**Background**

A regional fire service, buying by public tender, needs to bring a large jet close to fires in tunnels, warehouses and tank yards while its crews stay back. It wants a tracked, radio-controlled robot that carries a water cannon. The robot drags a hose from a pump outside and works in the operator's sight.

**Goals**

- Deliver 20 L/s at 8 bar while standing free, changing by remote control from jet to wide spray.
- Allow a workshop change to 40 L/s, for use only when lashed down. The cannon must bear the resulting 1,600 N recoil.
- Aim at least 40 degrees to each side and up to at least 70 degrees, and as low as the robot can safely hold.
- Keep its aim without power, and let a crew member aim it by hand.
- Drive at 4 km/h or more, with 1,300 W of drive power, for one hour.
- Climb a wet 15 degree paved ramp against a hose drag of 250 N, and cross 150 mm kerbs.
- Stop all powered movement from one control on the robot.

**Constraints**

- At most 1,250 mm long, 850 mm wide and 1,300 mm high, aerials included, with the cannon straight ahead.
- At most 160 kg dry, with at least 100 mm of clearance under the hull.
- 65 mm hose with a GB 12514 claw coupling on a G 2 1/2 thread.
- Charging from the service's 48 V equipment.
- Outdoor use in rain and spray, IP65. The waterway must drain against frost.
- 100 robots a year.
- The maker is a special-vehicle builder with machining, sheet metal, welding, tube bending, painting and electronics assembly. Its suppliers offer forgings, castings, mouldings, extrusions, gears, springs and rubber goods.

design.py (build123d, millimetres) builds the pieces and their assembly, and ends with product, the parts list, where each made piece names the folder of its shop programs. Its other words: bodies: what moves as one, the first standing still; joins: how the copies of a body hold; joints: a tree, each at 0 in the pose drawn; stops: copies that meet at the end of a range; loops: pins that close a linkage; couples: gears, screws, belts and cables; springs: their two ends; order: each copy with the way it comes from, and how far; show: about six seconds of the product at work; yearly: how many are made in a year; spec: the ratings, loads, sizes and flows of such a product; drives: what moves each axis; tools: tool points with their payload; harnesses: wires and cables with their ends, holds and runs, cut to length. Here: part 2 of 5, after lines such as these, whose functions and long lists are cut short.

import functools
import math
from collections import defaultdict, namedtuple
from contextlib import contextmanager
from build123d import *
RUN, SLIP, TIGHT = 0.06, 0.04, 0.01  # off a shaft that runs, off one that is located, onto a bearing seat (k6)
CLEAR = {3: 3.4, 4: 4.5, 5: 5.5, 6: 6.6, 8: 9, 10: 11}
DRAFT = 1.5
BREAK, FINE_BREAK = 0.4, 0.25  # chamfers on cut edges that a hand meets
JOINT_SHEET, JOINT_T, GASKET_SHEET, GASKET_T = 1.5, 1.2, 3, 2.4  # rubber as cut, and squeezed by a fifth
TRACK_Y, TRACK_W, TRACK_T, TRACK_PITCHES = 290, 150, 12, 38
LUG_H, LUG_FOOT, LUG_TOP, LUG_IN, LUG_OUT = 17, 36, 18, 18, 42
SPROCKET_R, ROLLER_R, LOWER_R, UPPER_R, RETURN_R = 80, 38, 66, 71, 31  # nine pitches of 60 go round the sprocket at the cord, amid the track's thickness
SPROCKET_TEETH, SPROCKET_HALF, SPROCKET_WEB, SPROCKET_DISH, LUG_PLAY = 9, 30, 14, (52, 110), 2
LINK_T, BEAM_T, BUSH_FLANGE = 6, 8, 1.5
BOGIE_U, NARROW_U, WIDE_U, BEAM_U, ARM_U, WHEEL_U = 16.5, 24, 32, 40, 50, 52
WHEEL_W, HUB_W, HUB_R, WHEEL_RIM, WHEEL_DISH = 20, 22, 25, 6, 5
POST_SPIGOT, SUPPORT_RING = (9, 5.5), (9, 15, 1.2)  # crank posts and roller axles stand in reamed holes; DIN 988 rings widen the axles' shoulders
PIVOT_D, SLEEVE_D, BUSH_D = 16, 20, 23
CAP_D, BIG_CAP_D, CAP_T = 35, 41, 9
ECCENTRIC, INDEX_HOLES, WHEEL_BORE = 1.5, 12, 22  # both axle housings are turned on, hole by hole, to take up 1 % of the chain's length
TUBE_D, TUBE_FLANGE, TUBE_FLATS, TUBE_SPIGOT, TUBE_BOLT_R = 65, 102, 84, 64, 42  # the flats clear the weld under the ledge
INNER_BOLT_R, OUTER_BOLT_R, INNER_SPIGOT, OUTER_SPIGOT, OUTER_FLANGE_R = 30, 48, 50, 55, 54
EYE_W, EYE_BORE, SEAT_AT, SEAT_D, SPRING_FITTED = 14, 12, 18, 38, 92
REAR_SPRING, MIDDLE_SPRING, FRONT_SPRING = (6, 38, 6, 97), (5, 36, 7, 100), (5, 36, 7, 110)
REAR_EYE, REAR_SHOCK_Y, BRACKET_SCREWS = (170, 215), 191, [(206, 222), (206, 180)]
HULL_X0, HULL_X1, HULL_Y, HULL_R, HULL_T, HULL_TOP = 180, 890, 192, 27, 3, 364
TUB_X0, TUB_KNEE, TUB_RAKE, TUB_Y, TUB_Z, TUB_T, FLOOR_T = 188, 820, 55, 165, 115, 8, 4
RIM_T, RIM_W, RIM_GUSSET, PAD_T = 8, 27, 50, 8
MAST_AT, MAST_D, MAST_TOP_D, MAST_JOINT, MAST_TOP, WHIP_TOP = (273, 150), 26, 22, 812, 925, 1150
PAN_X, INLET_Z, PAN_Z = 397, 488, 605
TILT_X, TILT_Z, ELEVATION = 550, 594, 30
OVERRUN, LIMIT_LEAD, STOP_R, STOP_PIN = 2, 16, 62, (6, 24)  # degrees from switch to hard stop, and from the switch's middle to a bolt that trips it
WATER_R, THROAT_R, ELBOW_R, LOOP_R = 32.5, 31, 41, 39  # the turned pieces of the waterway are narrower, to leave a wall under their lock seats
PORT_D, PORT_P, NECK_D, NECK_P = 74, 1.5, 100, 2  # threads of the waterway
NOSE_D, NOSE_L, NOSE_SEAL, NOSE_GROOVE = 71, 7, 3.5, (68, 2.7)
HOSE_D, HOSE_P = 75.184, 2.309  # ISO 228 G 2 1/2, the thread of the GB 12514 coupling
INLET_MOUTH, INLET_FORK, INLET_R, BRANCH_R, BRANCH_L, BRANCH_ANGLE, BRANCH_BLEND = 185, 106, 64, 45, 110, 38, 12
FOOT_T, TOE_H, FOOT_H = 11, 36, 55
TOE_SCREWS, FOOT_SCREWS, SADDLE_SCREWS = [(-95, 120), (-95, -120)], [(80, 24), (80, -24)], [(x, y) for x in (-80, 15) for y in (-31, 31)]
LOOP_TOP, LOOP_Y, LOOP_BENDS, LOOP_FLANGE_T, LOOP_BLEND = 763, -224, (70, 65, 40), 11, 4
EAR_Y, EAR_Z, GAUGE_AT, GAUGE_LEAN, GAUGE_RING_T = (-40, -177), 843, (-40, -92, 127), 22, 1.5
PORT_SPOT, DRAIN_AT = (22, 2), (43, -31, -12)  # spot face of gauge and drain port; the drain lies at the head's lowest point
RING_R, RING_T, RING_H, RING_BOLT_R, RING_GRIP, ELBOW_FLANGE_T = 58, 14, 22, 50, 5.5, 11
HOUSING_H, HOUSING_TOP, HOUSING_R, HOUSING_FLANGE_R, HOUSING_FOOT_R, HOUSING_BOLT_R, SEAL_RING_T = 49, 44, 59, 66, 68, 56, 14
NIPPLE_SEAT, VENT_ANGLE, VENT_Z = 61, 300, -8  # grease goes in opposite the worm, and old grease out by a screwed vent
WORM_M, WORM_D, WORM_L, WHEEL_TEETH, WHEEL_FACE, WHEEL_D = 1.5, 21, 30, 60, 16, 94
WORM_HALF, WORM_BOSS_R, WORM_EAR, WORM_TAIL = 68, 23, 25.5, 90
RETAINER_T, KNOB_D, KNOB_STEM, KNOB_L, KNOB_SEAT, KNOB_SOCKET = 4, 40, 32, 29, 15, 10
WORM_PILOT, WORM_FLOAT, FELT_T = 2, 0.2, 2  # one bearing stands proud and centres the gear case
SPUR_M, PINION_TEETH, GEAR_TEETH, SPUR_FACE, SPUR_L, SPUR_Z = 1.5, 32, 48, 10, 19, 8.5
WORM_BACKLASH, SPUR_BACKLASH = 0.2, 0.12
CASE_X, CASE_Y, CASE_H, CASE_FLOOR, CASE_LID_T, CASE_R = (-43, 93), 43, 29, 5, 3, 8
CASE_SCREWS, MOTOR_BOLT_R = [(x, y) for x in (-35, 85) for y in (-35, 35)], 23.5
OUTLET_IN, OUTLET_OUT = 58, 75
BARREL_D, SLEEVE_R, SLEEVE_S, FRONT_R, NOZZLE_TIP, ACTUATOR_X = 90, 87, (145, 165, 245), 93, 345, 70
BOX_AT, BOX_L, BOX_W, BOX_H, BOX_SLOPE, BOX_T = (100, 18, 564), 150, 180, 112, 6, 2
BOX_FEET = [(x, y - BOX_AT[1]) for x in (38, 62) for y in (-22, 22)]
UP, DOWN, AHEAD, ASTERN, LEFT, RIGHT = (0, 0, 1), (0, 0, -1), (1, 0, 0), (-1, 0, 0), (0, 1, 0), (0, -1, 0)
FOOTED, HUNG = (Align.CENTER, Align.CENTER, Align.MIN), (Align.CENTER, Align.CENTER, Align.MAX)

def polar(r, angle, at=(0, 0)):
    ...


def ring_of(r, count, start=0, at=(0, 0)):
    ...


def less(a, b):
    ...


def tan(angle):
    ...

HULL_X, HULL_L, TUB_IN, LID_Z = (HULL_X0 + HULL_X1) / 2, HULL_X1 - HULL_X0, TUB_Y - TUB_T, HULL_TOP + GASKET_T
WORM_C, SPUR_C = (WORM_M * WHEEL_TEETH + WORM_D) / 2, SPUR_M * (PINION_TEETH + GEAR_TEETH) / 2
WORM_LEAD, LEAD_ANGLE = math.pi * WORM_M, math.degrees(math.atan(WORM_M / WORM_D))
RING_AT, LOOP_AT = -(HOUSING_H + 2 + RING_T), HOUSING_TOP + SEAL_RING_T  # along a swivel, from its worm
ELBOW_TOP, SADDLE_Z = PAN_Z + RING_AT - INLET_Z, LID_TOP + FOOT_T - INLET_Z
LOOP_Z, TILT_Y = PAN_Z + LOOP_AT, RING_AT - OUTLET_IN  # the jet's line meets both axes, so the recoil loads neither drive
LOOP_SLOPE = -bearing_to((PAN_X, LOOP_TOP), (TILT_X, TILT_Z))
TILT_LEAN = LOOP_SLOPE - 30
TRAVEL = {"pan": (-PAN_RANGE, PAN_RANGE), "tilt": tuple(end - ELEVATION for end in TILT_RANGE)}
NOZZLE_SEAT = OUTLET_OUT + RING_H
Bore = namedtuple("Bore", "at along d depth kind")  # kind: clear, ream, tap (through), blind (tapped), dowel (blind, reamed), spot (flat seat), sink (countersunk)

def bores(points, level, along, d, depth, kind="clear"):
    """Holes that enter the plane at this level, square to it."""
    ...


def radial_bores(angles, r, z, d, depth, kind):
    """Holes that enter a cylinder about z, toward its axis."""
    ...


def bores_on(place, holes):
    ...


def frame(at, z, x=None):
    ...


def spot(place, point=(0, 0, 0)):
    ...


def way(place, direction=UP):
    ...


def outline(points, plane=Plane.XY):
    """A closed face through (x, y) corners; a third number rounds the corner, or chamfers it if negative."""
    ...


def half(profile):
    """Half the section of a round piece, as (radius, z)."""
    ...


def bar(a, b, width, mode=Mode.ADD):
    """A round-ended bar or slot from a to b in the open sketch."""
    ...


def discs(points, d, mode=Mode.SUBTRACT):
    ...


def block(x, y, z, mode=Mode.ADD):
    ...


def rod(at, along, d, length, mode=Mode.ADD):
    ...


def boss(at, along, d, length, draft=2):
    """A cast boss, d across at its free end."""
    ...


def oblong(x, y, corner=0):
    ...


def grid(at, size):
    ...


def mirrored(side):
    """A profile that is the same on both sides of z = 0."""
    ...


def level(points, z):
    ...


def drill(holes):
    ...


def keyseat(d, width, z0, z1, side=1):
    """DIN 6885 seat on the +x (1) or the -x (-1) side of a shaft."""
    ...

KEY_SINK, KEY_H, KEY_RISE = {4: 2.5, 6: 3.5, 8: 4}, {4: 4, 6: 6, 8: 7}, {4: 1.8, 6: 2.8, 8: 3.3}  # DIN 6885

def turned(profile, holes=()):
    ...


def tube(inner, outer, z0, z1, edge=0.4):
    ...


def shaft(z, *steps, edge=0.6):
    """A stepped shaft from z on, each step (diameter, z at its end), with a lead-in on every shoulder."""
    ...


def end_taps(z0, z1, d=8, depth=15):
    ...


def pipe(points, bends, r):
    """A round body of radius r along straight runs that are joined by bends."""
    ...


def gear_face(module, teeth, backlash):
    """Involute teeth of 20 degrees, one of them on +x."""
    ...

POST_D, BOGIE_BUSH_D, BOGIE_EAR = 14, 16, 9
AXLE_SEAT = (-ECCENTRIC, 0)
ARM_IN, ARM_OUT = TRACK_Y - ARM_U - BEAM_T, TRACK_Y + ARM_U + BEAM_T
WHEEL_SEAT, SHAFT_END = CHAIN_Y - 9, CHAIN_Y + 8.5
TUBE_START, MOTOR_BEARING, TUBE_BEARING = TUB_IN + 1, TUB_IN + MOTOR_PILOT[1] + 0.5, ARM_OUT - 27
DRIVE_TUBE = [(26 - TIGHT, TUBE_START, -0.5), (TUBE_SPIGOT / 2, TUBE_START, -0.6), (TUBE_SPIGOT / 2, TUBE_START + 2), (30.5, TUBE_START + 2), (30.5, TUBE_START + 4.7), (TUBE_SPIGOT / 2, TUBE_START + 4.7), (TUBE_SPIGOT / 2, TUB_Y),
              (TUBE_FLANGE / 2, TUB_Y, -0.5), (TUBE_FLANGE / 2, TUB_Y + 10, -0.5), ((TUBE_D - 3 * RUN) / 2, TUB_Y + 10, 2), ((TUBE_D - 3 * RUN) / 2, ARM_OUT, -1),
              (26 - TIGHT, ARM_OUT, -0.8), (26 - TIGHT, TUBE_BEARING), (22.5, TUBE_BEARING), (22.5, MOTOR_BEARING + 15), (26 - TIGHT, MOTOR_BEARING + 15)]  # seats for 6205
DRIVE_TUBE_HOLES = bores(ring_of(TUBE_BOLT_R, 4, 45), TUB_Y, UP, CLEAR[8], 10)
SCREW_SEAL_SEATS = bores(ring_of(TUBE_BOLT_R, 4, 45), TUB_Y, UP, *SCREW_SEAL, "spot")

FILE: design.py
DRIVE_SHAFT = shaft(TUB_IN - 42, (20 - SLIP / 2, TUBE_START), (25 + TIGHT, MOTOR_BEARING + 15), (30, TUBE_BEARING), (25 + TIGHT, WHEEL_SEAT), (WHEEL_BORE - SLIP / 2, SHAFT_END))
REAR_AXLE = shaft(ARM_IN - 6, (20 + TIGHT, ARM_IN + 6), (27, TRACK_Y - SPROCKET_HALF - 8), (36, TRACK_Y - SPROCKET_HALF), (30 - SLIP / 2, TRACK_Y + SPROCKET_HALF), (28.6, TRACK_Y + SPROCKET_HALF + 1.6),  # DIN 471 groove
                  (30 - SLIP / 2, ARM_OUT - 15), (25 + TIGHT, WHEEL_SEAT), (WHEEL_BORE - SLIP / 2, SHAFT_END))
SHAFT_HOLES = end_taps(None, SHAFT_END)
END_KEYSEAT, MOTOR_KEYSEAT, HUB_KEYSEAT = (WHEEL_BORE, 6, SHAFT_END - 21, SHAFT_END + 6), (20, 6, TUB_IN - 37, TUB_IN - 5), (30, 8, TRACK_Y - 20, TRACK_Y + 20)


def make_drive_tube():
    with BuildPart() as housing:
        revolve(half(DRIVE_TUBE), Axis.Z)
        Box(TUBE_FLATS, TUBE_FLATS, 2 * ARM_OUT, align=FOOTED, mode=Mode.INTERSECT)
        drill(DRIVE_TUBE_HOLES + SCREW_SEAL_SEATS)
    return housing.part


def keyed_shaft(profile, seat):
    with BuildPart() as piece:
        revolve(half(profile), Axis.Z)
        keyseat(*seat)
        for side in (1, -1):
            keyseat(*END_KEYSEAT, side)
        drill(SHAFT_HOLES)
    return piece.part


def make_drive_shaft():
    return keyed_shaft(DRIVE_SHAFT, MOTOR_KEYSEAT)


def make_rear_axle():
    return keyed_shaft(REAR_AXLE, HUB_KEYSEAT)


INNER_BLANK, OUTER_BLANK = (d / 2 + ECCENTRIC + 0.5 for d in (INNER_SPIGOT, OUTER_SPIGOT))
INNER_HOUSING = [(0, -23), (13, -23, -1), (13, -15), (37, -15, -0.5), (37, 0, -0.5), (INNER_BLANK, 0), (INNER_BLANK, 7), (21 - TIGHT, 7, -0.5), (21 - TIGHT, -6), (18, -6), (18, -9), (0, -9)]  # seat for 6004
INNER_HOUSING_HOLES = bores([(0, 0)], -23, UP, 12, 14, "tap") + bores(ring_of(INNER_BOLT_R, INDEX_HOLES, 0, AXLE_SEAT), 0, DOWN, CLEAR[5], 15)
OUTER_HOUSING = [(23.5 - TIGHT, -8, -0.5), (OUTER_FLANGE_R, -8, -0.5), (OUTER_FLANGE_R, 0, -0.5), (OUTER_BLANK, 0), (OUTER_BLANK, 8), (20, 8), (20, 5.3), (23.5 - TIGHT, 5.3)]  # seat for 6005
OUTER_HOUSING_HOLES = bores(ring_of(OUTER_BOLT_R, INDEX_HOLES, 0, AXLE_SEAT), 0, DOWN, 5, 8, "tap")
OUTER_SPANNER_HOLES = radial_bores(range(15, 360, 60), OUTER_FLANGE_R, -4, 4, 4, "spot")


def axle_housing(profile, spigot, holes):
    """A bearing housing whose spigot and bolt circle lie off its axis."""
    with BuildPart() as housing:
        revolve(half(profile), Axis.Z)
        with BuildSketch():
            Circle(spigot)
            discs([AXLE_SEAT], spigot - SLIP)
        extrude(amount=BEAM_T, mode=Mode.SUBTRACT)
        chamfer(housing.faces().sort_by(Axis.Z)[-1].outer_wire().edges(), 0.5)
        drill(holes)
    return housing.part


def make_inner_axle_housing():
    return axle_housing(INNER_HOUSING, INNER_SPIGOT, INNER_HOUSING_HOLES)


def make_outer_axle_housing():
    return axle_housing(OUTER_HOUSING, OUTER_SPIGOT, OUTER_HOUSING_HOLES + OUTER_SPANNER_HOLES)


ROLLER_HALF = LUG_IN - 3
TRACK_SPROCKET = mirrored([(SPROCKET_R, SPROCKET_HALF, -1.5), (15, SPROCKET_HALF, -0.6)])
SPROCKET_HOLES = bores(ring_of(sum(SPROCKET_DISH) / 4, SPROCKET_TEETH, 180 / SPROCKET_TEETH), SPROCKET_WEB / 2, DOWN, 20, SPROCKET_WEB)
LUG_ROOT = SPROCKET_R - LUG_H - LUG_PLAY
LUG_POCKET = mirrored([(SPROCKET_R + 14, LUG_FOOT / 2 + LUG_PLAY + 7), (LUG_ROOT, LUG_TOP / 2 + LUG_PLAY, 5.5)])


def make_track_sprocket():
    with BuildPart() as sprocket:
        revolve(half(TRACK_SPROCKET), Axis.Z)
        for side in (Plane.XY, Plane.XY.reverse()):
            revolve(side.location * half(tube(*SPROCKET_DISH, SPROCKET_WEB / 2, SPROCKET_HALF, 0)), Axis.Z, mode=Mode.SUBTRACT)
            with BuildSketch(side.offset(ROLLER_HALF)), PolarLocations(0, SPROCKET_TEETH):
                add(outline(LUG_POCKET))
            extrude(amount=SPROCKET_HALF, mode=Mode.SUBTRACT)
        block((0, 15 + KEY_RISE[8]), (-4, 4), (-SPROCKET_HALF, SPROCKET_HALF), Mode.SUBTRACT)
        drill(SPROCKET_HOLES)
    return sprocket.part


# ---------------------------------------------------------------- wheels, axles, posts
def wheel_profile(r):
    """A narrow wheel on one 3004 bearing, with a DIN 472 groove."""
    seat = 21 - TIGHT  # N7
    return [(18, 0), (r, 0, -1.5), (r, WHEEL_W, -1.5), (HUB_R, WHEEL_W), (HUB_R, HUB_W, -0.5), (seat, HUB_W, -0.5), (seat, 19.9), (22.25, 19.9), (22.25, 18), (seat, 18), (seat, 2), (18, 2)]


def wheel_windows(r):
    return ring_of((HUB_R + r - WHEEL_RIM) / 2, 6, 30), 30 if r == UPPER_R else 28


def front_wheel(r):
    with BuildPart() as wheel:
        revolve(half(wheel_profile(r)), Axis.Z)
        revolve(half(tube(2 * HUB_R, 2 * (r - WHEEL_RIM), WHEEL_W - WHEEL_DISH, WHEEL_W, 0)), Axis.Z, mode=Mode.SUBTRACT)
        with BuildSketch():
            discs(*wheel_windows(r), Mode.ADD)
        extrude(amount=WHEEL_W, mode=Mode.SUBTRACT)
    return wheel.part


def make_upper_wheel():
    return front_wheel(UPPER_R)


def make_lower_wheel():
    return front_wheel(LOWER_R)


def make_return_roller():
    return turned(wheel_profile(RETURN_R))


def spigoted(u, *steps, ring=0):
    """Profile and holes of a post with shoulders u from its middle, and beyond each a spigot that is tapped M6."""
    d, end = POST_SPIGOT[0] - SLIP, u + ring + POST_SPIGOT[1]
    return shaft(-end, (d, -u), *steps, (d, end), edge=0.3), end_taps(-end, end, 6, 17)


ROAD_ROLLER = mirrored([(ROLLER_R, ROLLER_HALF, -2), (14 - TIGHT, ROLLER_HALF, -0.5), (14 - TIGHT, ROLLER_HALF - 8), (12, ROLLER_HALF - 8)])  # seats for 6001
AXLE_SHOULDER = BOGIE_U - SUPPORT_RING[2]
ROLLER_AXLE, ROLLER_AXLE_HOLES = spigoted(AXLE_SHOULDER, (12 + TIGHT, 8 - ROLLER_HALF), (16, ROLLER_HALF - 8), (12 + TIGHT, AXLE_SHOULDER), ring=SUPPORT_RING[2])
BEARING_U, AXLE_U = WHEEL_U + 2, WHEEL_U + 17.5
WHEEL_AXLE = shaft(-AXLE_U, (20 - TIGHT, -WIDE_U), (26, WIDE_U), (20 - TIGHT, AXLE_U))
WHEEL_AXLE_HOLES = end_taps(-AXLE_U, AXLE_U)
PAD_IN = HULL_Y - HULL_T - PAD_T
RETURN_AXLE = shaft(PAD_IN + 0.5, (SLEEVE_D - SLIP, HULL_Y), (30, TRACK_Y - BEARING_U - 16), (20 - TIGHT, TRACK_Y + AXLE_U))
RETURN_AXLE_HOLES = end_taps(PAD_IN + 0.5, TRACK_Y + AXLE_U)
BEAM_IN, BEAM_OUT = TRACK_Y - BEAM_U - BEAM_T, TRACK_Y + BEAM_U + BEAM_T
PIVOT_SHAFT = shaft(TUB_IN + 0.5, (SLEEVE_D - SLIP, TUB_Y), (38, TUB_Y + 10), (26, BEAM_IN), (PIVOT_D - 2 * RUN, BEAM_OUT - 0.5))
PIVOT_SHAFT_HOLES = end_taps(TUB_IN + 0.5, BEAM_OUT - 0.5)
PIVOT_SLEEVE = tube(PIVOT_D, SLEEVE_D - RUN, -BEAM_U, BEAM_U)
WHEEL_SPACER = tube(20.2, 27, WIDE_U + LINK_T, BEARING_U)
RETURN_SPACER = tube(21, 25, -BEARING_U, BEARING_U, 0)
BOGIE_SPACER = tube(POST_D + 0.2, 20, NARROW_U, WIDE_U)
HUB_WASHER = tube(8.5, 27, 0, 3)
PRELOAD_NUT = tube(24, SEAT_D, -8, 0, 0.8)
PRELOAD_LOCK = radial_bores([30], SEAT_D / 2, -4, 4, 8, "tap")
PRELOAD_NUT_HOLES = radial_bores(range(0, 360, 60), SEAT_D / 2, -4, 4, 4, "spot") + PRELOAD_LOCK
PIN_JOURNAL, PIN_FLATS = EYE_W + 0.4, 21
PIN_COLLAR = REAR_SHOCK_Y - PIN_JOURNAL / 2 - TUB_Y - BEAM_T
SHOCK_PIN = [(0, -16), (6, -16, -1.2), (6, -3), (4.7, -3), (4.7, 0), *shaft(0, (24, PIN_COLLAR), (EYE_BORE - RUN, PIN_COLLAR + PIN_JOURNAL), edge=0.4)[1:]]
SHOCK_PIN_HOLES = end_taps(None, PIN_COLLAR + PIN_JOURNAL)


def make_road_roller():
    return turned(ROAD_ROLLER)


def make_roller_axle():
    return turned(ROLLER_AXLE, ROLLER_AXLE_HOLES)


def make_wheel_axle():
    return turned(WHEEL_AXLE, WHEEL_AXLE_HOLES)


def make_return_axle():
    return turned(RETURN_AXLE, RETURN_AXLE_HOLES)


def make_pivot_shaft():
    return turned(PIVOT_SHAFT, PIVOT_SHAFT_HOLES)


def make_pivot_sleeve():
    return turned(PIVOT_SLEEVE)


def make_wheel_spacer():
    return turned(WHEEL_SPACER)


def make_return_spacer():
    return turned(RETURN_SPACER)


def make_bogie_spacer():
    return turned(BOGIE_SPACER)


def make_hub_cap():
    return turned(HUB_WASHER)


def make_preload_nut():
    return turned(PRELOAD_NUT, PRELOAD_NUT_HOLES)


def make_shock_pin():
    """Its collar is drawn against the bracket or the axle housing, and takes the bending."""
    with BuildPart() as pin:
        revolve(half(SHOCK_PIN), Axis.Z)
        Box(2 * PIN_FLATS, PIN_FLATS, 100, mode=Mode.INTERSECT)
        drill(SHOCK_PIN_HOLES)
    return pin.part


def cap_profile(d):
    return [(4.25, 0), (d / 2, 0, -0.4), (d / 2, CAP_T, -1.5), (7.5, CAP_T, -0.3), (7.5, 4), (4.25, 4)]


def make_shaft_cap():
    return turned(cap_profile(CAP_D))


def make_rocker_cap():
    return turned(cap_profile(BIG_CAP_D))


def post(d, u):
    """Profile and holes of a post between two plates that stand u from its middle."""
    return shaft(-u, (d, u), edge=0.4), end_taps(-u, u, depth=13)


NARROW_POST, WIDE_POST = (spigoted(u, (POST_D - RUN, u)) for u in (NARROW_U, WIDE_U))
BEAM_POST, ARM_POST = post(15, BEAM_U), post(15, ARM_U)
JACK_POST = post(18, WIDE_U)[0], post(18, WIDE_U)[1] + bores([(0, 0)], -9, AHEAD, 8, 18, "tap")


def make_narrow_post():
    return turned(*NARROW_POST)


def make_wide_post():
    return turned(*WIDE_POST)


def make_beam_post():
    return turned(*BEAM_POST)


def make_arm_post():
    return turned(*ARM_POST)


def make_jack_post():
    return turned(*JACK_POST)


def eye_spacer(u):
    """Two of these meet inside a shock's eye and make its pin."""
    return [(4.1, 0), ((EYE_BORE - RUN) / 2, 0, -0.4), ((EYE_BORE - RUN) / 2, EYE_W / 2 + 0.2), (9, EYE_W / 2 + 0.2, -0.4), (9, u, -0.4), (4.1, u)]


def make_narrow_eye_spacer():
    return turned(eye_spacer(NARROW_U))


def make_wide_eye_spacer():
    return turned(eye_spacer(WIDE_U))


def make_beam_eye_spacer():
    return turned(eye_spacer(BEAM_U))


def coil_spring(wire, outer):  # the room that the coils take when fitted
    return turned(tube(outer - 2 * wire, outer, 0, SPRING_FITTED, 0))


def make_rear_spring():
    return coil_spring(*REAR_SPRING[:2])


def make_middle_spring():
    return coil_spring(*MIDDLE_SPRING[:2])


def make_front_spring():
    return coil_spring(*FRONT_SPRING[:2])


# ---------------------------------------------------------------- monitor base; the origin lies on the pan axis
def mound(x, y, z, slopes=(0, 0, 0, 0), corner=4):
    """A cast block that tapers upward: by the draft, and further by slopes at -x, +x, -y and +y."""
    a, b, c, d = ((z[1] - z[0]) * tan(2) + s for s in slopes)
    loft([level(oblong(x, y, corner), z[0]), level(oblong((x[0] + a, x[1] - b), (y[0] + c, y[1] - d), corner), z[1])], ruled=True)


TOE_SEAT = TOE_H - 5
FOOT_SEATS = (bores(FOOT_SCREWS, FOOT_H, DOWN, 18, FOOT_H - FOOT_T, "spot") + bores(TOE_SCREWS, TOE_H, DOWN, 18, TOE_H - TOE_SEAT, "spot")
              + bores([less(MAST_AT, (PAN_X, 0))], TOE_H, DOWN, 38, TOE_H + 0.5, "spot"))  # the last clears the mast
FOOT_HOLES = bores(FOOT_SCREWS, 0, UP, CLEAR[10], FOOT_T) + bores(TOE_SCREWS, 0, UP, CLEAR[10], TOE_SEAT) + bores(SADDLE_SCREWS, 0, UP, CLEAR[8], FOOT_T) + bores(SADDLE_SCREWS, 0, UP, 15, 5, "spot")
FOOT_CHEEK = [(-53, 0), (38, 58, 45), (68, 43, 10), (110, 43), (110, 0)]


@functools.cache
def foot_casting():
    with BuildPart() as foot:
        for s in (-1, 1):
            mound((-38, 102), sorted((s * 43.5, s * 55)), (FOOT_T - 1, FOOT_H), corner=3)
        extrude(outline(FOOT_CHEEK, Plane.XZ), amount=56, both=True, mode=Mode.INTERSECT)
        mound((-110, 103), (-56, 56), (0, FOOT_T))
        mound((-138, -68), (-143, 143), (0, FOOT_T))
        mound((54, 101), (-48, 48), (FOOT_T - 1, FOOT_H), (4, 10, 0, 0))
        for s in (-1, 1):
            mound((-136, -69), sorted((s * 104, s * 142)), (FOOT_T - 1, TOE_H), (24, 0, 0, 0))
    return foot.part


def make_monitor_foot():
    with BuildPart() as foot:
        add(foot_casting())
        drill(FOOT_SEATS + FOOT_HOLES)
    return foot.part


def flange(r, t, draft=5):
    """A cast flange under its face at z = 0."""
    return [(0, 0), (r, 0), (r, -t, 2), (WATER_R, -t - (r - WATER_R) * tan(draft)), (0, -t - (r - WATER_R) * tan(draft))]


def nose(z, sign):
    """From a flange's face at z to the tip of its nose, with the O-ring's groove."""
    r, floor, near, far = NOSE_D / 2 - RUN, NOSE_GROOVE[0] / 2, *(z + sign * (NOSE_SEAL + s * NOSE_GROOVE[1] / 2) for s in (-1, 1))
    return [(r, z), (r, near), (floor, near), (floor, far), (r, far), (r, z + sign * NOSE_L, -0.5), (THROAT_R, z + sign * NOSE_L, -0.4)]


NOSE_SEAT_L, NOSE_LEAD = NOSE_L + 0.5, 1


def nose_seats(*faces):
    r = NOSE_D / 2
    for face in faces:
        revolve(face * half([(0, 0), (r + NOSE_LEAD, 0), (r, -NOSE_LEAD), (r, -NOSE_SEAT_L), (0, -NOSE_SEAT_L)]), Axis(face), mode=Mode.SUBTRACT)


REARWARD = frame((0, 0, 0), ASTERN, DOWN)
RING_SCREWS = ring_of(RING_BOLT_R, 6, 30)
ELBOW_BEND = 45
# The inlet is screwed home and backed off until it stands upright. The O-ring seals anywhere in that turn, and a set screw in the neck's slot keeps it there
NECK_L, SPIGOT_D, SPIGOT_L, NECK_LOCK, NECK_SLOT, LOCK_BOSS_Z = 22, 96, 15, 15, (8.2, 3), 72
NECK_END = INLET_MOUTH + NECK_L + SPIGOT_L
NECK_SEAL, SPIGOT_R = NECK_END - 5.5, SPIGOT_D / 2 - RUN
ELBOW_PATH = [(-ELBOW_BEND, 0, 0), (0, 0, 0), (0, 0, ELBOW_TOP)]
ELBOW_NECK = [(57, INLET_MOUTH - NECK_P / 2), (NECK_D / 2 - 1.5, INLET_MOUTH - NECK_P / 2), (NECK_D / 2 - 1.5, INLET_MOUTH + 3), (NECK_D / 2, INLET_MOUTH + 3), (NECK_D / 2, INLET_MOUTH + NECK_L, -1.5), (SPIGOT_R, INLET_MOUTH + NECK_L),
              (SPIGOT_R, NECK_SEAL - 1.7), (SPIGOT_D / 2 - 2, NECK_SEAL - 1.7), (SPIGOT_D / 2 - 2, NECK_SEAL + 1.7), (SPIGOT_R, NECK_SEAL + 1.7), (SPIGOT_R, NECK_END, -0.8)]
NECK_SLOT_ENDS = grid((-INLET_MOUTH - NECK_LOCK, 0), (NECK_P, 0))
BASE_ELBOW_HOLES = bores(RING_SCREWS, ELBOW_TOP, DOWN, 6, ELBOW_FLANGE_T + 1, "tap") + bores(SADDLE_SCREWS, SADDLE_Z, UP, 8, 13, "blind")


@functools.cache
def base_elbow_outside():
    with BuildPart() as elbow:
        add(pipe(ELBOW_PATH, [ELBOW_BEND], ELBOW_R))
        revolve(REARWARD * half([(0, ELBOW_BEND), (ELBOW_R, ELBOW_BEND), (52, 160), (53, 172), (57, 175), *ELBOW_NECK, (0, NECK_END)]), Axis.X)
        revolve(Pos(0, 0, ELBOW_TOP) * half(flange(RING_R, ELBOW_FLANGE_T)), Axis.Z)
        for s in (-1, 1):  # saddle
            loft([outline([(-98 + d, SADDLE_Z), (32 - d, SADDLE_Z), (30 - d, -24 - d, 6), (-2, -10 - d, 6), (-98 + d, -10 - d, 6)], Plane.XZ.offset(y)) for y, d in ((0, 0), (s * 40, 1.5))], ruled=True)
            loft([outline(oblong((3 * d - 57, -37 - d), (35 + d, 48 - d)), Plane.XZ.offset(y)) for y, d in ((0, 0), (s * 19, 1))], ruled=True)  # web under the flange
    return elbow.part


def base_elbow_waterway(past=0):
    with BuildPart() as water:
        add(pipe([*ELBOW_PATH[:2], (0, 0, ELBOW_TOP + past)], [ELBOW_BEND], WATER_R))
        revolve(REARWARD * half([(0, ELBOW_BEND), (WATER_R, ELBOW_BEND), (42, 160), (42, NECK_END + past), (0, NECK_END + past)]), Axis.X)
    return water.part


def make_base_elbow():
    with BuildPart() as elbow:
        add(base_elbow_outside())
        add(base_elbow_waterway(1), mode=Mode.SUBTRACT)
        nose_seats(Pos(0, 0, ELBOW_TOP))
        with BuildSketch(Plane.XY.offset(NECK_D / 2 - NECK_SLOT[1])):
            bar(*NECK_SLOT_ENDS, NECK_SLOT[0])
        extrude(amount=2 * NECK_SLOT[1], mode=Mode.SUBTRACT)
        drill(BASE_ELBOW_HOLES)
    return elbow.part


# inlet body: the origin is where the two branches meet
BRANCHES = [frame((0, 0, 0), (*polar(1, 180 - s * BRANCH_ANGLE), 0), DOWN) for s in (1, -1)]  # left, right
FORWARD = frame((0, 0, 0), AHEAD, DOWN)
INLET_X, PORT_L, DRAIN_X, DRAIN_Z = PAN_X - INLET_MOUTH - INLET_FORK, 20, 42, -82  # the drain plug lies under the waterway's lowest line
PAD_Z = BOX_AT[2] - INLET_Z
INLET_HOLES = (bores([(BOX_AT[0] + x - INLET_X, BOX_AT[1] + y) for x, y in BOX_FEET], PAD_Z, DOWN, 5, 12, "blind") + bores([(DRAIN_X, 0)], DRAIN_Z, UP, 14, 27, "tap")
               + bores([(INLET_FORK - NECK_LOCK, 0)], LOCK_BOSS_Z, DOWN, 8, LOCK_BOSS_Z - NECK_D / 2 + 1, "tap"))
INLET_THREAD, INLET_SEAT = INLET_FORK - NECK_L - 2.5 * NECK_P, INLET_FORK - NECK_L - SPIGOT_L  # between them lies the O-ring's bore


@functools.cache
def inlet_outside():
    with BuildPart() as body:
        revolve(FORWARD * half([(0, -34), (40, -32, 20), (INLET_R, 14, 40), (INLET_R, 86), (INLET_R + 2, 88), (INLET_R + 2, 93), (INLET_R - 3, 96), (INLET_R - 4, INLET_FORK), (0, INLET_FORK)]), Axis.X)
        for branch in BRANCHES:
            revolve(branch * half(shaft(8, (2 * BRANCH_R, BRANCH_L), edge=0)), Axis(branch))
        fillet([e for e in body.edges() if e.geom_type in (GeomType.BSPLINE, GeomType.ELLIPSE)], BRANCH_BLEND)
        mound((10, 66), (-34, 34), (40, PAD_Z), corner=6)
        boss((DRAIN_X, 0, -40), DOWN, 30, -40 - DRAIN_Z)
        boss((INLET_FORK - NECK_LOCK, 0, 55), UP, 18, LOCK_BOSS_Z - 55)
    return body.part


def inlet_waterway(stock=0, past=0):
    with BuildPart() as water:
        socket = [(SPIGOT_D / 2 - stock, INLET_FORK + past)] if stock else [(SPIGOT_D / 2, INLET_THREAD, -0.8), (NECK_D / 2, INLET_THREAD), (NECK_D / 2, INLET_FORK + past)]
        revolve(FORWARD * half([(0, -26), (35, -25, 14), (INLET_R - 7, 16, 34), (INLET_R - 7, INLET_SEAT - 9), (SPIGOT_D / 2 - stock, INLET_SEAT + stock), *socket, (0, INLET_FORK + past)]), Axis.X)
        for branch in BRANCHES:
            port = [(0, 6), (BRANCH_R - 6.5, 6), (BRANCH_R - 6.5, BRANCH_L - PORT_L - 1.5), (PORT_D / 2 - stock, BRANCH_L - PORT_L + stock), (PORT_D / 2 - stock, BRANCH_L + past), (0, BRANCH_L + past)]
            revolve(branch * half(port), Axis(branch))
    return water.part


def make_inlet_body():
    with BuildPart() as body:
        add(inlet_outside())
        add(inlet_waterway(past=1), mode=Mode.SUBTRACT)
        drill(INLET_HOLES)
    return body.part


def male_port(z, length, sign=1):
    """A port thread that runs from its tip to a shoulder at z, with its relief."""
    return [(PORT_D / 2, z - sign * length, -1.2), (PORT_D / 2, z - sign * 3), (PORT_D / 2 - 1.2, z - sign * 3), (PORT_D / 2 - 1.2, z)]


NIPPLE_AF, NIPPLE_HEX, PORT_THREAD, PLUG_SQUARE, PLUG_FLANGE, PLUG_H = 82, 20, 18, 28, 5, 17
HOSE_THREAD = (NIPPLE_HEX + 5, NIPPLE_HEX + 26)
INLET_NIPPLE = [(30, -PORT_THREAD, -0.5), *male_port(0, PORT_THREAD), (46, 0, -3), (46, NIPPLE_HEX, -3), (35.8, NIPPLE_HEX), (35.8, HOSE_THREAD[0]), (HOSE_D / 2, HOSE_THREAD[0]), (HOSE_D / 2, HOSE_THREAD[1], -1.6), (30, HOSE_THREAD[1], -0.5)]
INLET_PLUG = [(0, -16), *male_port(0, 16), (41, 0, -0.5), (41, PLUG_FLANGE, -1.5), (19, PLUG_FLANGE), (19, PLUG_H, -1), (0, PLUG_H)]
PLUG_HOLES = bores([(-30, 0)], PLUG_FLANGE, DOWN, 5, 10, "blind")
PLUG_RECESS, PLUG_RECESS_DEEP = oblong((-8, 8), (-8, 8), 2.5), 1


def make_inlet_nipple():
    with BuildPart() as nipple:
        revolve(half(INLET_NIPPLE), Axis.Z)
        with BuildSketch():
            Circle(NIPPLE_AF)
            RegularPolygon(NIPPLE_AF / 2, 6, major_radius=False, mode=Mode.SUBTRACT)
        extrude(amount=NIPPLE_HEX, mode=Mode.SUBTRACT)
    return nipple.part


def make_inlet_plug():
    with BuildPart() as plug:
        revolve(half(INLET_PLUG), Axis.Z)
        with BuildSketch(Plane.XY.offset(PLUG_FLANGE)):
            Circle(PLUG_SQUARE)
            Rectangle(PLUG_SQUARE, PLUG_SQUARE, mode=Mode.SUBTRACT)
        extrude(amount=20, mode=Mode.SUBTRACT)
        extrude(level(PLUG_RECESS, PLUG_H), amount=-PLUG_RECESS_DEEP, mode=Mode.SUBTRACT)
        drill(PLUG_HOLES)
    return plug.part


def make_port_gasket():
    with BuildPart() as gasket:
        with BuildSketch(Plane.XY.offset(JOINT_T / 2)):
            Circle(42)
            Circle(PORT_D / 2 - 1.1, mode=Mode.SUBTRACT)
        extrude(amount=JOINT_SHEET / 2, both=True)
    return gasket.part


# ---------------------------------------------------------------- swivel, the same for pan and tilt: z along it, the worm at z = 0 on the -x side
LOOP_SCREWS = [polar(HOUSING_BOLT_R, a) for a in (30, 150, 210, 330)]
SWIVEL_BORE = [(43, -HOUSING_H, -0.5), (43, -43), (47.5 - TIGHT / 2, -43), (47.5 - TIGHT / 2, HOUSING_TOP, -0.8)]  # seats for 61815
SWITCH_FACE, SWITCH_PAD, SWITCH_SCREWS = -HOUSING_FOOT_R - 2, (34, 16), [(-12.5, -41), (12.5, -41)]
HOUSING_TOP_HOLES = bores(ring_of(HOUSING_BOLT_R, 12), HOUSING_TOP, DOWN, 8, 17, "blind")
WORM_EARS = [(-WORM_C, s * WORM_EAR) for s in (-1, 1)]
WORM_BORE = bores([(-WORM_C, 0)], WORM_HALF, RIGHT, 32 - 2 * TIGHT, 2 * WORM_HALF, "ream")  # seats for 6201
HOUSING_SIDE_HOLES = bores(WORM_EARS, WORM_HALF, RIGHT, 5, 13, "blind") + bores(WORM_EARS, -WORM_HALF, LEFT, 5, 13, "blind")
HOUSING_SWITCH_HOLES = bores(SWITCH_SCREWS, SWITCH_FACE, AHEAD, 4, 10, "blind")
LIMIT_HEAD = 13
# While one limit bolt trips the switch, the other comes up to a stop pin on the far side, out of the switch's reach. Each axis uses its own pair of holes
STOP_BEYOND = LIMIT_LEAD + OVERRUN + math.degrees(math.asin((LIMIT_HEAD + STOP_PIN[0]) / 2 / STOP_R))
STOP_PINS = {axis: [polar(STOP_R, 180 + s * (high - low + STOP_BEYOND)) for s in (-1, 1)] for axis, (low, high) in TRAVEL.items()}
STOP_HOLES = bores(sum(STOP_PINS.values(), []), -HOUSING_H, UP, STOP_PIN[0] - 3 * TIGHT, STOP_PIN[1] / 2 + 1, "dowel")
NIPPLE_SPOT = radial_bores([0], NIPPLE_SEAT + 2, 0, 18, 2, "spot")
GREASE_HOLES = radial_bores([0], NIPPLE_SEAT, 0, 6, 14, "tap") + radial_bores([VENT_ANGLE], HOUSING_R, VENT_Z, 6, 12, "tap")
HOUSING_HOLES = HOUSING_TOP_HOLES + HOUSING_SIDE_HOLES + HOUSING_SWITCH_HOLES + STOP_HOLES + NIPPLE_SPOT + GREASE_HOLES

def worm_boss(y, grow):
    with BuildSketch(Plane.XZ.offset(y)) as section:
        discs([(-WORM_C, 0)], 2 * (WORM_BOSS_R + grow), Mode.ADD)
        bar(*WORM_EARS, 14 + 2 * grow)
    return section.sketch.face()


def switch_pad(stock=0):
    plan = mirrored([(-HOUSING_R, SWITCH_PAD[0] / 2), (SWITCH_FACE - stock / 2, SWITCH_PAD[0] / 2)])
    return Solid.extrude(level(plan[:2] + [(SWITCH_FACE - stock, 0)] * bool(stock) + plan[2:], -HOUSING_H), (0, 0, SWITCH_PAD[1]))


@functools.cache
def housing_outside():
    with BuildPart() as housing:
        revolve(half([(0, -HOUSING_H), (HOUSING_FOOT_R, -HOUSING_H), (HOUSING_FOOT_R, -24, 2), (HOUSING_R, -21, 3), (HOUSING_R, 22, 3), (HOUSING_FLANGE_R, 27, 2), (HOUSING_FLANGE_R, HOUSING_TOP), (0, HOUSING_TOP)]), Axis.Z)
        loft([worm_boss(-WORM_HALF, 0), worm_boss(0, WORM_HALF * tan(DRAFT)), worm_boss(WORM_HALF, 0)], ruled=True)
        add(switch_pad())
        rod(NIPPLE_SPOT[0].at, ASTERN, 14, 6)
        loft([outline(oblong((x, -56), (-28, -16)), Plane.XZ.offset(y)) for x, y in ((-61.5, -26), (-67.5, 0), (-61.5, 26))], ruled=True)  # web between foot and worm boss
    return housing.part


def make_swivel_housing():
    with BuildPart() as housing:
        add(housing_outside())
        revolve(half([(0, -HOUSING_H - 1), (50, -HOUSING_H - 1), (50, -HOUSING_H), *SWIVEL_BORE, (50, HOUSING_TOP), (50, HOUSING_TOP + 1), (0, HOUSING_TOP + 1)]), Axis.Z, mode=Mode.SUBTRACT)
        drill(WORM_BORE + HOUSING_HOLES)
    return housing.part


SPINDLE_TOP, WHEEL_HUB = 54.5, 29
LOCK_ANGLES, LOCK_DEEP = (45, 225), 2.5
LOCK_SEATS = radial_bores(range(15, 360, 30), PORT_D / 2, RING_T / 2, 5.1, LOCK_DEEP, "spot")
SPINDLE_HOLES, WHEEL_KEYSEAT = bores_on(Pos(0, 0, RING_AT), LOCK_SEATS), (75, 4, -3, 22)
SPINDLE = [*nose(RING_AT, -1)[::-1], *male_port(-43, RING_H), (37.5 + TIGHT / 2, -43, -0.4), (37.5 + TIGHT / 2, -33), (39.3, -33), (39.3, -WHEEL_FACE / 2), (37.5 + 2 * TIGHT, -WHEEL_FACE / 2), (37.5 + 2 * TIGHT, WHEEL_HUB - 2),
           (37.5 + TIGHT / 2, WHEEL_HUB - 1), (37.5 + TIGHT / 2, 39), (37.4, 40), (37.4, SPINDLE_TOP - 1.5), (36.7, SPINDLE_TOP), (THROAT_R, SPINDLE_TOP, -0.4)]


def make_swivel_spindle():  # the gland's seals run on its plain upper end
    with BuildPart() as spindle:
        revolve(Rot(0, 0, 90) * half(SPINDLE), Axis.Z)
        keyseat(*WHEEL_KEYSEAT)
        drill(SPINDLE_HOLES)
    return spindle.part


PORT_RING = [(PORT_D / 2, 0, -0.8), (RING_R, 0, -0.5), (RING_R, RING_T, -1), (42, RING_T), (42, RING_H, -0.5), (PORT_D / 2, RING_H, -0.8)]
RING_FACE_HOLES = bores(RING_SCREWS, RING_T, DOWN, CLEAR[6], RING_T) + bores(RING_SCREWS, RING_T, DOWN, 11, RING_T - RING_GRIP, "spot")
RING_LOCK_HOLES = radial_bores(LOCK_ANGLES, RING_R, RING_T / 2, 5, RING_R - PORT_D / 2 + 1, "tap")
# Two steel bolts in the ring trip the limit switch and meet the housing's stop pins. The tilt's ring is turned half round, and uses the other pair of holes
RING_CLOCK, LIMIT_SEAT = {"pan": 0, "tilt": 180}, RING_R - 0.5
LIMIT_ANGLES = {axis: (180 - RING_CLOCK[axis] - high - LIMIT_LEAD, 180 - RING_CLOCK[axis] - low + LIMIT_LEAD) for axis, (low, high) in TRAVEL.items()}
LIMIT_HOLES = radial_bores(sum(LIMIT_ANGLES.values(), ()), LIMIT_SEAT, RING_T / 2, 8, 12.5, "blind")
LIMIT_FLATS = radial_bores(sum(LIMIT_ANGLES.values(), ()), RING_R, RING_T / 2, 2 * RING_T, RING_R - LIMIT_SEAT, "spot")
RING_LOCK_MOUTHS = [h._replace(d=CLEAR[5], depth=3, kind="spot") for h in RING_LOCK_HOLES]
WEEP_Z, WEEP_ANGLES, GLAND_R, SEAL_PITCH, SEAL_GROOVE = 47, (60, 240), HOUSING_FLANGE_R - 2, 7.8, (79, 3.2)
SEAL_Z = [WEEP_Z + s * SEAL_PITCH / 2 for s in (1, -1)]
SEAL_RING = [(37.5, 40, -0.5), (43, 40), (43, 39.1), (47.5 - RUN, 39.1, -0.5), (47.5 - RUN, HOUSING_TOP), (GLAND_R, HOUSING_TOP, -0.8), (GLAND_R, LOOP_AT, -0.8), *nose(LOOP_AT, 1), (THROAT_R, SPINDLE_TOP + 0.5), (37.5, SPINDLE_TOP + 0.5),
             *((r, z + dz) for z in SEAL_Z for r, dz in mirrored([(37.5, SEAL_GROOVE[1] / 2), (SEAL_GROOVE[0] / 2, SEAL_GROOVE[1] / 2)]))]
SEAL_RING_HOLES = bores(LOOP_SCREWS, LOOP_AT, DOWN, CLEAR[8], SEAL_RING_T) + radial_bores(WEEP_ANGLES, GLAND_R, WEEP_Z, 3, GLAND_R - 37, "clear")


def make_port_ring():
    return turned(PORT_RING, RING_FACE_HOLES + RING_LOCK_MOUTHS + RING_LOCK_HOLES + LIMIT_FLATS + LIMIT_HOLES)


def make_swivel_gland():
    return turned(SEAL_RING, SEAL_RING_HOLES)


# worm drive: z along the worm from the housing's face toward the gear case, x toward the motor
PIN_Z = SPUR_Z + (SPUR_FACE + SPUR_L) / 2
KNOB_Z = -2 * WORM_HALF - RETAINER_T - 1
WORM = shaft(KNOB_Z - KNOB_SEAT + 1, (12 - SLIP / 2, -2 * WORM_HALF - 1), (12 + TIGHT, 10 - 2 * WORM_HALF), (16, -WORM_HALF - WORM_L / 2), (WORM_D + 2 * WORM_M, WORM_L / 2 - WORM_HALF),
             (16, WORM_PILOT - 10), (12 + TIGHT, WORM_PILOT + 1), (12 - SLIP / 2, WORM_TAIL))
KNOB_PIN = 7
WORM_HOLES = bores([(0, KNOB_Z - KNOB_PIN)], 6, RIGHT, 4, 12)
SPUR_KEYSEAT = (12, 4, SPUR_Z + 1, SPUR_Z + 17)
WORM_GAP = WORM_LEAD / 2 - 2.5 * WORM_M * tan(20)  # width of the groove's floor


def make_worm():
    root, tip, turns = WORM_D / 2 - 1.25 * WORM_M, WORM_D / 2 + WORM_M + 0.3, 4
    flare = WORM_GAP / 2 + (tip - root) * tan(20)
    groove = Solid.sweep(half([(root, -WORM_GAP / 2), (tip, -flare), (tip, flare), (root, WORM_GAP / 2)]), Wire([Edge.make_helix(WORM_LEAD, WORM_LEAD, WORM_D / 2)]), is_frenet=True)
    with BuildPart() as worm:
        revolve(Rot(0, 0, 70) * half(WORM), Axis.Z)
        for k in range(-turns, turns):
            add(Pos(0, 0, k * WORM_LEAD - WORM_HALF) * Rot(0, 0, 180) * groove, mode=Mode.SUBTRACT)
        keyseat(*SPUR_KEYSEAT)
        drill(WORM_HOLES)
    return worm.part


def spur_blank(teeth):
    tip = SPUR_M * (teeth / 2 + 1)
    return [(6, 0, -0.4), (tip, 0), (tip, SPUR_FACE), (12, SPUR_FACE), (12, SPUR_L, -0.5), (6, SPUR_L, -0.4)]


SPUR_HOLES = bores([(0, PIN_Z - SPUR_Z)], 12, RIGHT, 4, 8, "tap")


def spur_gear(teeth):
    with BuildPart() as gear:
        extrude(gear_face(SPUR_M, teeth, SPUR_BACKLASH), amount=SPUR_FACE)
        Cylinder(9, SPUR_FACE, align=FOOTED, mode=Mode.SUBTRACT)
        revolve(half([(6, 0, -0.4), (12, 0), *spur_blank(teeth)[-2:]]), Axis.Z)
        block((0, 6 + KEY_RISE[4]), (-2, 2), (0, SPUR_L), Mode.SUBTRACT)
        drill(SPUR_HOLES)
    return gear.part


def make_worm_shaft_gear():
    return spur_gear(GEAR_TEETH)


def make_motor_pinion():
    return spur_gear(PINION_TEETH)


MOTOR_SCREWS, CASE_EARS = ring_of(MOTOR_BOLT_R, 4, 45, (SPUR_C, 0)), [(0, -WORM_EAR), (0, WORM_EAR)]
CASE_PLAN, CASE_ROOMS = oblong(CASE_X, (-CASE_Y, CASE_Y), CASE_R), [((0, 0), 79), ((SPUR_C, 0), 60)]
CASE_HOLES = (bores(CASE_SCREWS, CASE_H, DOWN, 4, 9, "blind") + bores(MOTOR_SCREWS + CASE_EARS, CASE_FLOOR, DOWN, CLEAR[5], CASE_FLOOR)
              + bores([(0, 0), (SPUR_C, 0)], CASE_FLOOR, DOWN, 28, CASE_FLOOR, "ream"))
CASE_PILOT = Bore((0, 0, 0), UP, 32 + SLIP, WORM_PILOT + WORM_FLOAT, "spot")


def make_gear_case():  # packed with grease
    with BuildPart() as case:
        extrude(outline(CASE_PLAN), amount=CASE_H)
        for at, d in CASE_ROOMS:
            rod((*at, CASE_FLOOR), UP, d, CASE_H, Mode.SUBTRACT)
        drill([*CASE_HOLES, CASE_PILOT])
    return case.part


def make_gear_case_lid():
    with BuildPart() as lid:
        with BuildSketch():
            add(outline(CASE_PLAN))
            discs(CASE_SCREWS, CLEAR[4])
            discs([(0, 0)], 13)
        extrude(amount=CASE_LID_T)
    return lid.part


def make_worm_retainer():
    with BuildPart() as plate:
        with BuildSketch():
            add(outline([(26, 0, WORM_BOSS_R - 2), (0, 36, 7), (-26, 0, WORM_BOSS_R - 2), (0, -36, 7)]))
            discs([(0, 0)], 26)
            discs(CASE_EARS, CLEAR[5])
        extrude(amount=RETAINER_T)
    return plate.part


KNOB_GRIP = 14
KNOB = [(6, 0, -0.4), (KNOB_STEM / 2, 0, -0.5), (KNOB_STEM / 2, KNOB_L - KNOB_GRIP), (KNOB_D / 2, KNOB_L - KNOB_GRIP, -1), (KNOB_D / 2, KNOB_L, -2), (KNOB_SOCKET / 2 - 0.1, KNOB_L), (KNOB_SOCKET / 2 - 0.1, KNOB_SEAT), (6, KNOB_SEAT)]
KNOB_HOLES = bores([(0, KNOB_PIN)], KNOB_STEM / 2, RIGHT, 4, KNOB_STEM)


def make_hand_knob():
    """Turns the worm with the power off: by its knurled rim, or by a hexagon key or crank in its socket."""
    with BuildPart() as knob:
        revolve(half(KNOB), Axis.Z)
        hexagon(KNOB_SOCKET, 0, KNOB_L, Mode.SUBTRACT)
        drill(KNOB_HOLES)
    return knob.part


# ---------------------------------------------------------------- loop: the origin is the middle of its pan flange
LOOP_END = (TILT_X - PAN_X, TILT_Y - LOOP_AT, TILT_Z - LOOP_Z)
LOOP_RISE = LOOP_TOP - LOOP_Z
LOOP_FACES = [Location(), frame(LOOP_END, RIGHT, (-math.sin(math.radians(LOOP_SLOPE)), 0, -math.cos(math.radians(LOOP_SLOPE))))]
GAUGE_SEAT = Pos(GAUGE_AT) * Rot(0, -GAUGE_LEAN, 0)
TAB_X, TAB_EYE, TAB_SCREWS = -40, (-89, 53), [(-76, 60), (-102, 60)]
CABLE_LUG = (0, 76)  # on the tilt flange
LOOP_FLANGE_HOLES = [bores_on(face, bores(LOOP_SCREWS, 0, UP, CLEAR[8], LOOP_FLANGE_T)) for face in LOOP_FACES]
LOOP_SEATS = bores(LOOP_SCREWS, LOOP_FLANGE_T + 3, DOWN, 14, 3, "spot")
SPOT_FACE = bores([(0, 0)], PORT_SPOT[1], DOWN, *PORT_SPOT, "spot")
GAUGE_PORT = bores_on(GAUGE_SEAT, SPOT_FACE + bores([(0, 0)], 0, DOWN, 14, 15, "blind") + bores([(0, 0)], 0, DOWN, 6, 30))  # M14 x 1.5
LOOP_SMALL_HOLES = ([Bore((0, y - 8, EAR_Z - LOOP_Z), LEFT, 10, 16, "clear") for y in EAR_Y] + bores(TAB_SCREWS, TAB_X, AHEAD, 5, 10, "blind") + bores([TAB_EYE], TAB_X, AHEAD, 14, -TAB_X)
                    + bores_on(LOOP_FACES[1], bores([CABLE_LUG], 2, UP, 6, LOOP_FLANGE_T - 2)))


def loop_path(past=0):
    return [(0, 0, -past), (0, 0, LOOP_RISE), (0, LOOP_Y, LOOP_RISE), (LOOP_END[0], LOOP_Y, LOOP_END[2]), (LOOP_END[0], LOOP_END[1] + past, LOOP_END[2])]


@functools.cache
def loop_outside():
    top = EAR_Z - LOOP_Z + 14
    with BuildPart() as lug:  # for carrying
        extrude(outline([(-20, LOOP_RISE), (20, LOOP_RISE), (14, top, 13), (-14, top, 13)], Plane.XZ), amount=9, both=True)
        extrude(outline(mirrored([(-22, 6.8), (0, 7.4), (22, 6.8)])), amount=top + 1, mode=Mode.INTERSECT)
    with BuildPart() as loop:
        add(pipe(loop_path(), LOOP_BENDS, LOOP_R))
        add([Pos(0, y) * lug.part for y in EAR_Y])
        fillet(loop.edges().filter_by(GeomType.BSPLINE), LOOP_BLEND)
        for face, draft in zip(LOOP_FACES, (4, 0)):
            revolve(face * Rot(180, 0, 0) * half(flange(HOUSING_FLANGE_R - 1, LOOP_FLANGE_T, draft)), Axis(face))
        fillet(loop.edges().filter_by(GeomType.CIRCLE).sort_by_distance((0, 0, LOOP_FLANGE_T))[0], LOOP_BLEND)
        extrude(LOOP_FACES[1] * level([(-24, 52), (24, 52), (0, CABLE_LUG[1] + 20, 9)], 2), amount=LOOP_FLANGE_T - 2.5)
        rod(spot(GAUGE_SEAT, SPOT_FACE[0].at), way(GAUGE_SEAT, DOWN), 26, 38)
        extrude(GAUGE_SEAT * half([(0, PORT_SPOT[1]), (13.5, PORT_SPOT[1]), (30, -3.5), (30, -34), (0, -34)]), amount=13.5, both=True)
        extrude(outline([(-112, 96), (-108, 38, 17), (-70, 38, 17), (-66, 96)], Plane.YZ), amount=TAB_X, taper=DRAFT)
    return loop.part


def make_loop_pipe():
    with BuildPart() as loop:
        add(loop_outside())
        add(pipe(loop_path(1), LOOP_BENDS, WATER_R), mode=Mode.SUBTRACT)
        nose_seats(*(face * Rot(180, 0, 0) for face in LOOP_FACES))
        drill(LOOP_SEATS)
        drill(LOOP_FLANGE_HOLES[0] + LOOP_FLANGE_HOLES[1] + GAUGE_PORT + LOOP_SMALL_HOLES)
    return loop.part


# ---------------------------------------------------------------- nozzle: z along the jet from the tilt axis, x toward the actuator
OUTLET_CLOCK = 90 - ELEVATION - TILT_LEAN + RING_CLOCK["tilt"]
OUTLET_FACES = [frame((0, -OUTLET_IN, 0), RIGHT, DOWN) * Rot(0, 0, OUTLET_CLOCK), Pos(0, 0, OUTLET_OUT) * Rot(0, 0, -60)]
OUTLET_HOLES = [bores_on(face, bores(RING_SCREWS, 0, DOWN, 6, ELBOW_FLANGE_T + 1, "tap")) for face in OUTLET_FACES]
DRAIN_SEAT = frame(DRAIN_AT, AHEAD, UP)
DRAIN_HOLES = bores_on(DRAIN_SEAT, SPOT_FACE + bores([(0, 0)], 0, DOWN, 14, 19, "tap"))


def outlet_pipe(r, past=0):
    return pipe([(0, -OUTLET_IN - past, 0), (0, 0, 0), (0, 0, OUTLET_OUT + past)], [ELBOW_BEND], r)


@functools.cache
def outlet_outside():
    with BuildPart() as elbow:
        add(outlet_pipe(ELBOW_R))
        for face in OUTLET_FACES:
            revolve(face * half(flange(RING_R, ELBOW_FLANGE_T)), Axis(face))
        boss(spot(DRAIN_SEAT, (0, 0, -14)), AHEAD, 25, 14 + PORT_SPOT[1])
    return elbow.part


def make_outlet_elbow():
    with BuildPart() as elbow:
        add(outlet_outside())
        add(outlet_pipe(WATER_R, 1), mode=Mode.SUBTRACT)
        nose_seats(*OUTLET_FACES)
        drill(OUTLET_HOLES[0] + OUTLET_HOLES[1] + DRAIN_HOLES)
    return elbow.part


COLLAR_S, BRACKET_T, SPIDER_S, BARREL_SEAL, MOUTH_S = (NOZZLE_SEAT + JOINT_T, 112), 6, (150, 166), 250, 272
NOZZLE_BODY = [*nose(OUTLET_OUT, -1)[::-1], *male_port(COLLAR_S[0], RING_H + JOINT_T), (57, COLLAR_S[0], -1), (57, COLLAR_S[1], -0.5), (BARREL_D / 2 - RUN, COLLAR_S[1]),
               (BARREL_D / 2 - RUN, BARREL_SEAL - 1.7), (43, BARREL_SEAL - 1.7), (43, BARREL_SEAL + 1.7), (BARREL_D / 2 - RUN, BARREL_SEAL + 1.7), (BARREL_D / 2 - RUN, MOUTH_S, -1),
               (38, MOUTH_S), (29, MOUTH_S - 11), (29, SPIDER_S[1]), (THROAT_R, SPIDER_S[1])]
COLLAR_TAPS = ring_of(51, len(LOCK_SEATS))  # the actuator goes underneath, whichever seats the lock screws take
COLLAR_SCREWS = COLLAR_TAPS[2::4]
NOZZLE_BODY_HOLES = bores(COLLAR_TAPS, COLLAR_S[0], UP, 5, COLLAR_S[1] - COLLAR_S[0], "tap") + bores_on(OUTLET_FACES[1], LOCK_SEATS)
SPIDER, SPIDER_WINDOW = tube(8.5, 2 * THROAT_R + 0.06, *SPIDER_S, 0.6), (10, 28, 5, 4.5)  # hub, rim, web, corner
# The gap of 2.4 at the mouth passes 20 L/s at 8 bar as a cone of 120 degrees. The front ring turns this into a jet, and lets it pass when drawn back.
# Three shims lie under the baffle's screw. Moved between spider and baffle they open the gap to 5 and 40 L/s, which is only for a robot that is lashed down.
BAFFLE_S, BAFFLE_SHIMS, SHIM_T = MOUTH_S + 3.9, 3, 1
BAFFLE = [(0, SPIDER_S[1]), (9, SPIDER_S[1], -0.5), (9, BAFFLE_S - 31 * tan(30), 10), (40, BAFFLE_S), (40, BAFFLE_S + 5, -1), (25, BAFFLE_S + 5), (25, 327), (11, NOZZLE_TIP, 3), (0, NOZZLE_TIP)]
BAFFLE_HOLES = end_taps(SPIDER_S[1], None, depth=19)
SLEEVE_THREAD, SLEEVE_WALL, RIM_GROOVE = 166, 8, (250, 252)
PATTERN_SLEEVE = [(BARREL_D / 2 + 0.1, SLEEVE_S[0], -0.6), (80, SLEEVE_S[0], -2), (80, SLEEVE_S[1]), (SLEEVE_R, SLEEVE_S[1], -3), (SLEEVE_R, SLEEVE_S[2], -0.5), (SLEEVE_THREAD / 2, SLEEVE_S[2], -1),
                  (SLEEVE_THREAD / 2, SLEEVE_S[2] - 14), (SLEEVE_THREAD / 2 + 0.3, SLEEVE_S[2] - 14), (SLEEVE_THREAD / 2 + 0.3, SLEEVE_S[2] - 19), (81.5, SLEEVE_S[2] - 19),
                  (81.5, SLEEVE_S[1] + 6), (76, SLEEVE_S[1] + 6), (76, SLEEVE_S[0] + SLEEVE_WALL), (BARREL_D / 2 + 0.1, SLEEVE_S[0] + SLEEVE_WALL, -0.6)]
SLEEVE_HOLES = bores([(ACTUATOR_X, 0)], SLEEVE_S[0], UP, CLEAR[5], SLEEVE_WALL)
FRONT_RING = [(BARREL_D / 2, 240, -1.5), (76, 240), (76, SLEEVE_S[2] - 14), (SLEEVE_THREAD / 2, SLEEVE_S[2] - 14, -1.5), (SLEEVE_THREAD / 2, SLEEVE_S[2] - 4), (SLEEVE_THREAD / 2 - 1.5, SLEEVE_S[2] - 4), (SLEEVE_THREAD / 2 - 1.5, SLEEVE_S[2]),
              (FRONT_R, SLEEVE_S[2], -1), (FRONT_R, RIM_GROOVE[0], -BREAK), (FRONT_R - 1, RIM_GROOVE[0]), (FRONT_R - 1, RIM_GROOVE[1]), (FRONT_R, RIM_GROOVE[1], -BREAK), (FRONT_R, 257, -2),
              (86, 257), (84, 263, 1), (62, 266), (60, 274, 1), (52, 275), (52, 295, -1.5), (BARREL_D / 2, 295, -1)]
SPANNER_SLOTS, SPANNER_SLOT_W, SPANNER_SLOT_S = [((0, s * 52), (0, s * 56)) for s in (-1, 1)], 5, (282, 295)


def make_nozzle_body():
    return turned(NOZZLE_BODY, NOZZLE_BODY_HOLES)


def make_nozzle_spider():
    hub, rim, web, corner = SPIDER_WINDOW
    with BuildPart() as spider:
        revolve(half(SPIDER), Axis.Z)
        with BuildSketch(Plane.XY.offset(SPIDER_S[0])) as windows:
            Circle(rim)
            Circle(hub, mode=Mode.SUBTRACT)
            for end in ring_of(rim + web, 3):
                bar((0, 0), end, web, Mode.SUBTRACT)
            fillet([v for v in windows.vertices()], corner)
        extrude(amount=SPIDER_S[1] - SPIDER_S[0], mode=Mode.SUBTRACT)
    return spider.part


def make_baffle():
    return turned(BAFFLE, BAFFLE_HOLES)


def make_pattern_sleeve():
    return turned(PATTERN_SLEEVE, SLEEVE_HOLES)


def make_front_ring():
    with BuildPart() as ring:
        revolve(half(FRONT_RING), Axis.Z)
        with BuildSketch(Plane.XY.offset(SPANNER_SLOT_S[0])):
            for ends in SPANNER_SLOTS:
                bar(*ends, SPANNER_SLOT_W)
        extrude(amount=SPANNER_SLOT_S[1] - SPANNER_SLOT_S[0], mode=Mode.SUBTRACT)
    return ring.part


ACTUATOR_SCREWS = [(80, -17), (80, 17)]
ACTUATOR_BRACKET_HOLES = bores(COLLAR_SCREWS + ACTUATOR_SCREWS, BRACKET_T, DOWN, CLEAR[5], BRACKET_T)


def make_actuator_bracket():
    with BuildPart() as bracket:
        with BuildSketch():
            Circle(RING_R)
            add(outline(oblong((0, 88), (-26, 26), 4)))
            discs([(0, 0)], BARREL_D + 0.4)
            discs([(ACTUATOR_X, 0)], 14)
        extrude(amount=BRACKET_T)
        drill(ACTUATOR_BRACKET_HOLES)
    return bracket.part


# ---------------------------------------------------------------- control box: the origin is the middle of its underside
BOX_ROOF = Pos(0, 0, BOX_H) * Rot(0, -BOX_SLOPE, 0)
BOX_LIP, BOX_SCREW_Z, METER_CUT, SWITCH_CUT = 26, 14, (20, 60), (22, 28.5)
BOX_SCREWS = [frame((x, s * BOX_W / 2, BOX_SCREW_Z), (0, s, 0)) for s in (-1, 1) for x in (-52, 52)] + [frame((-BOX_L / 2, y, BOX_SCREW_Z), ASTERN) for y in (-50, 50)]
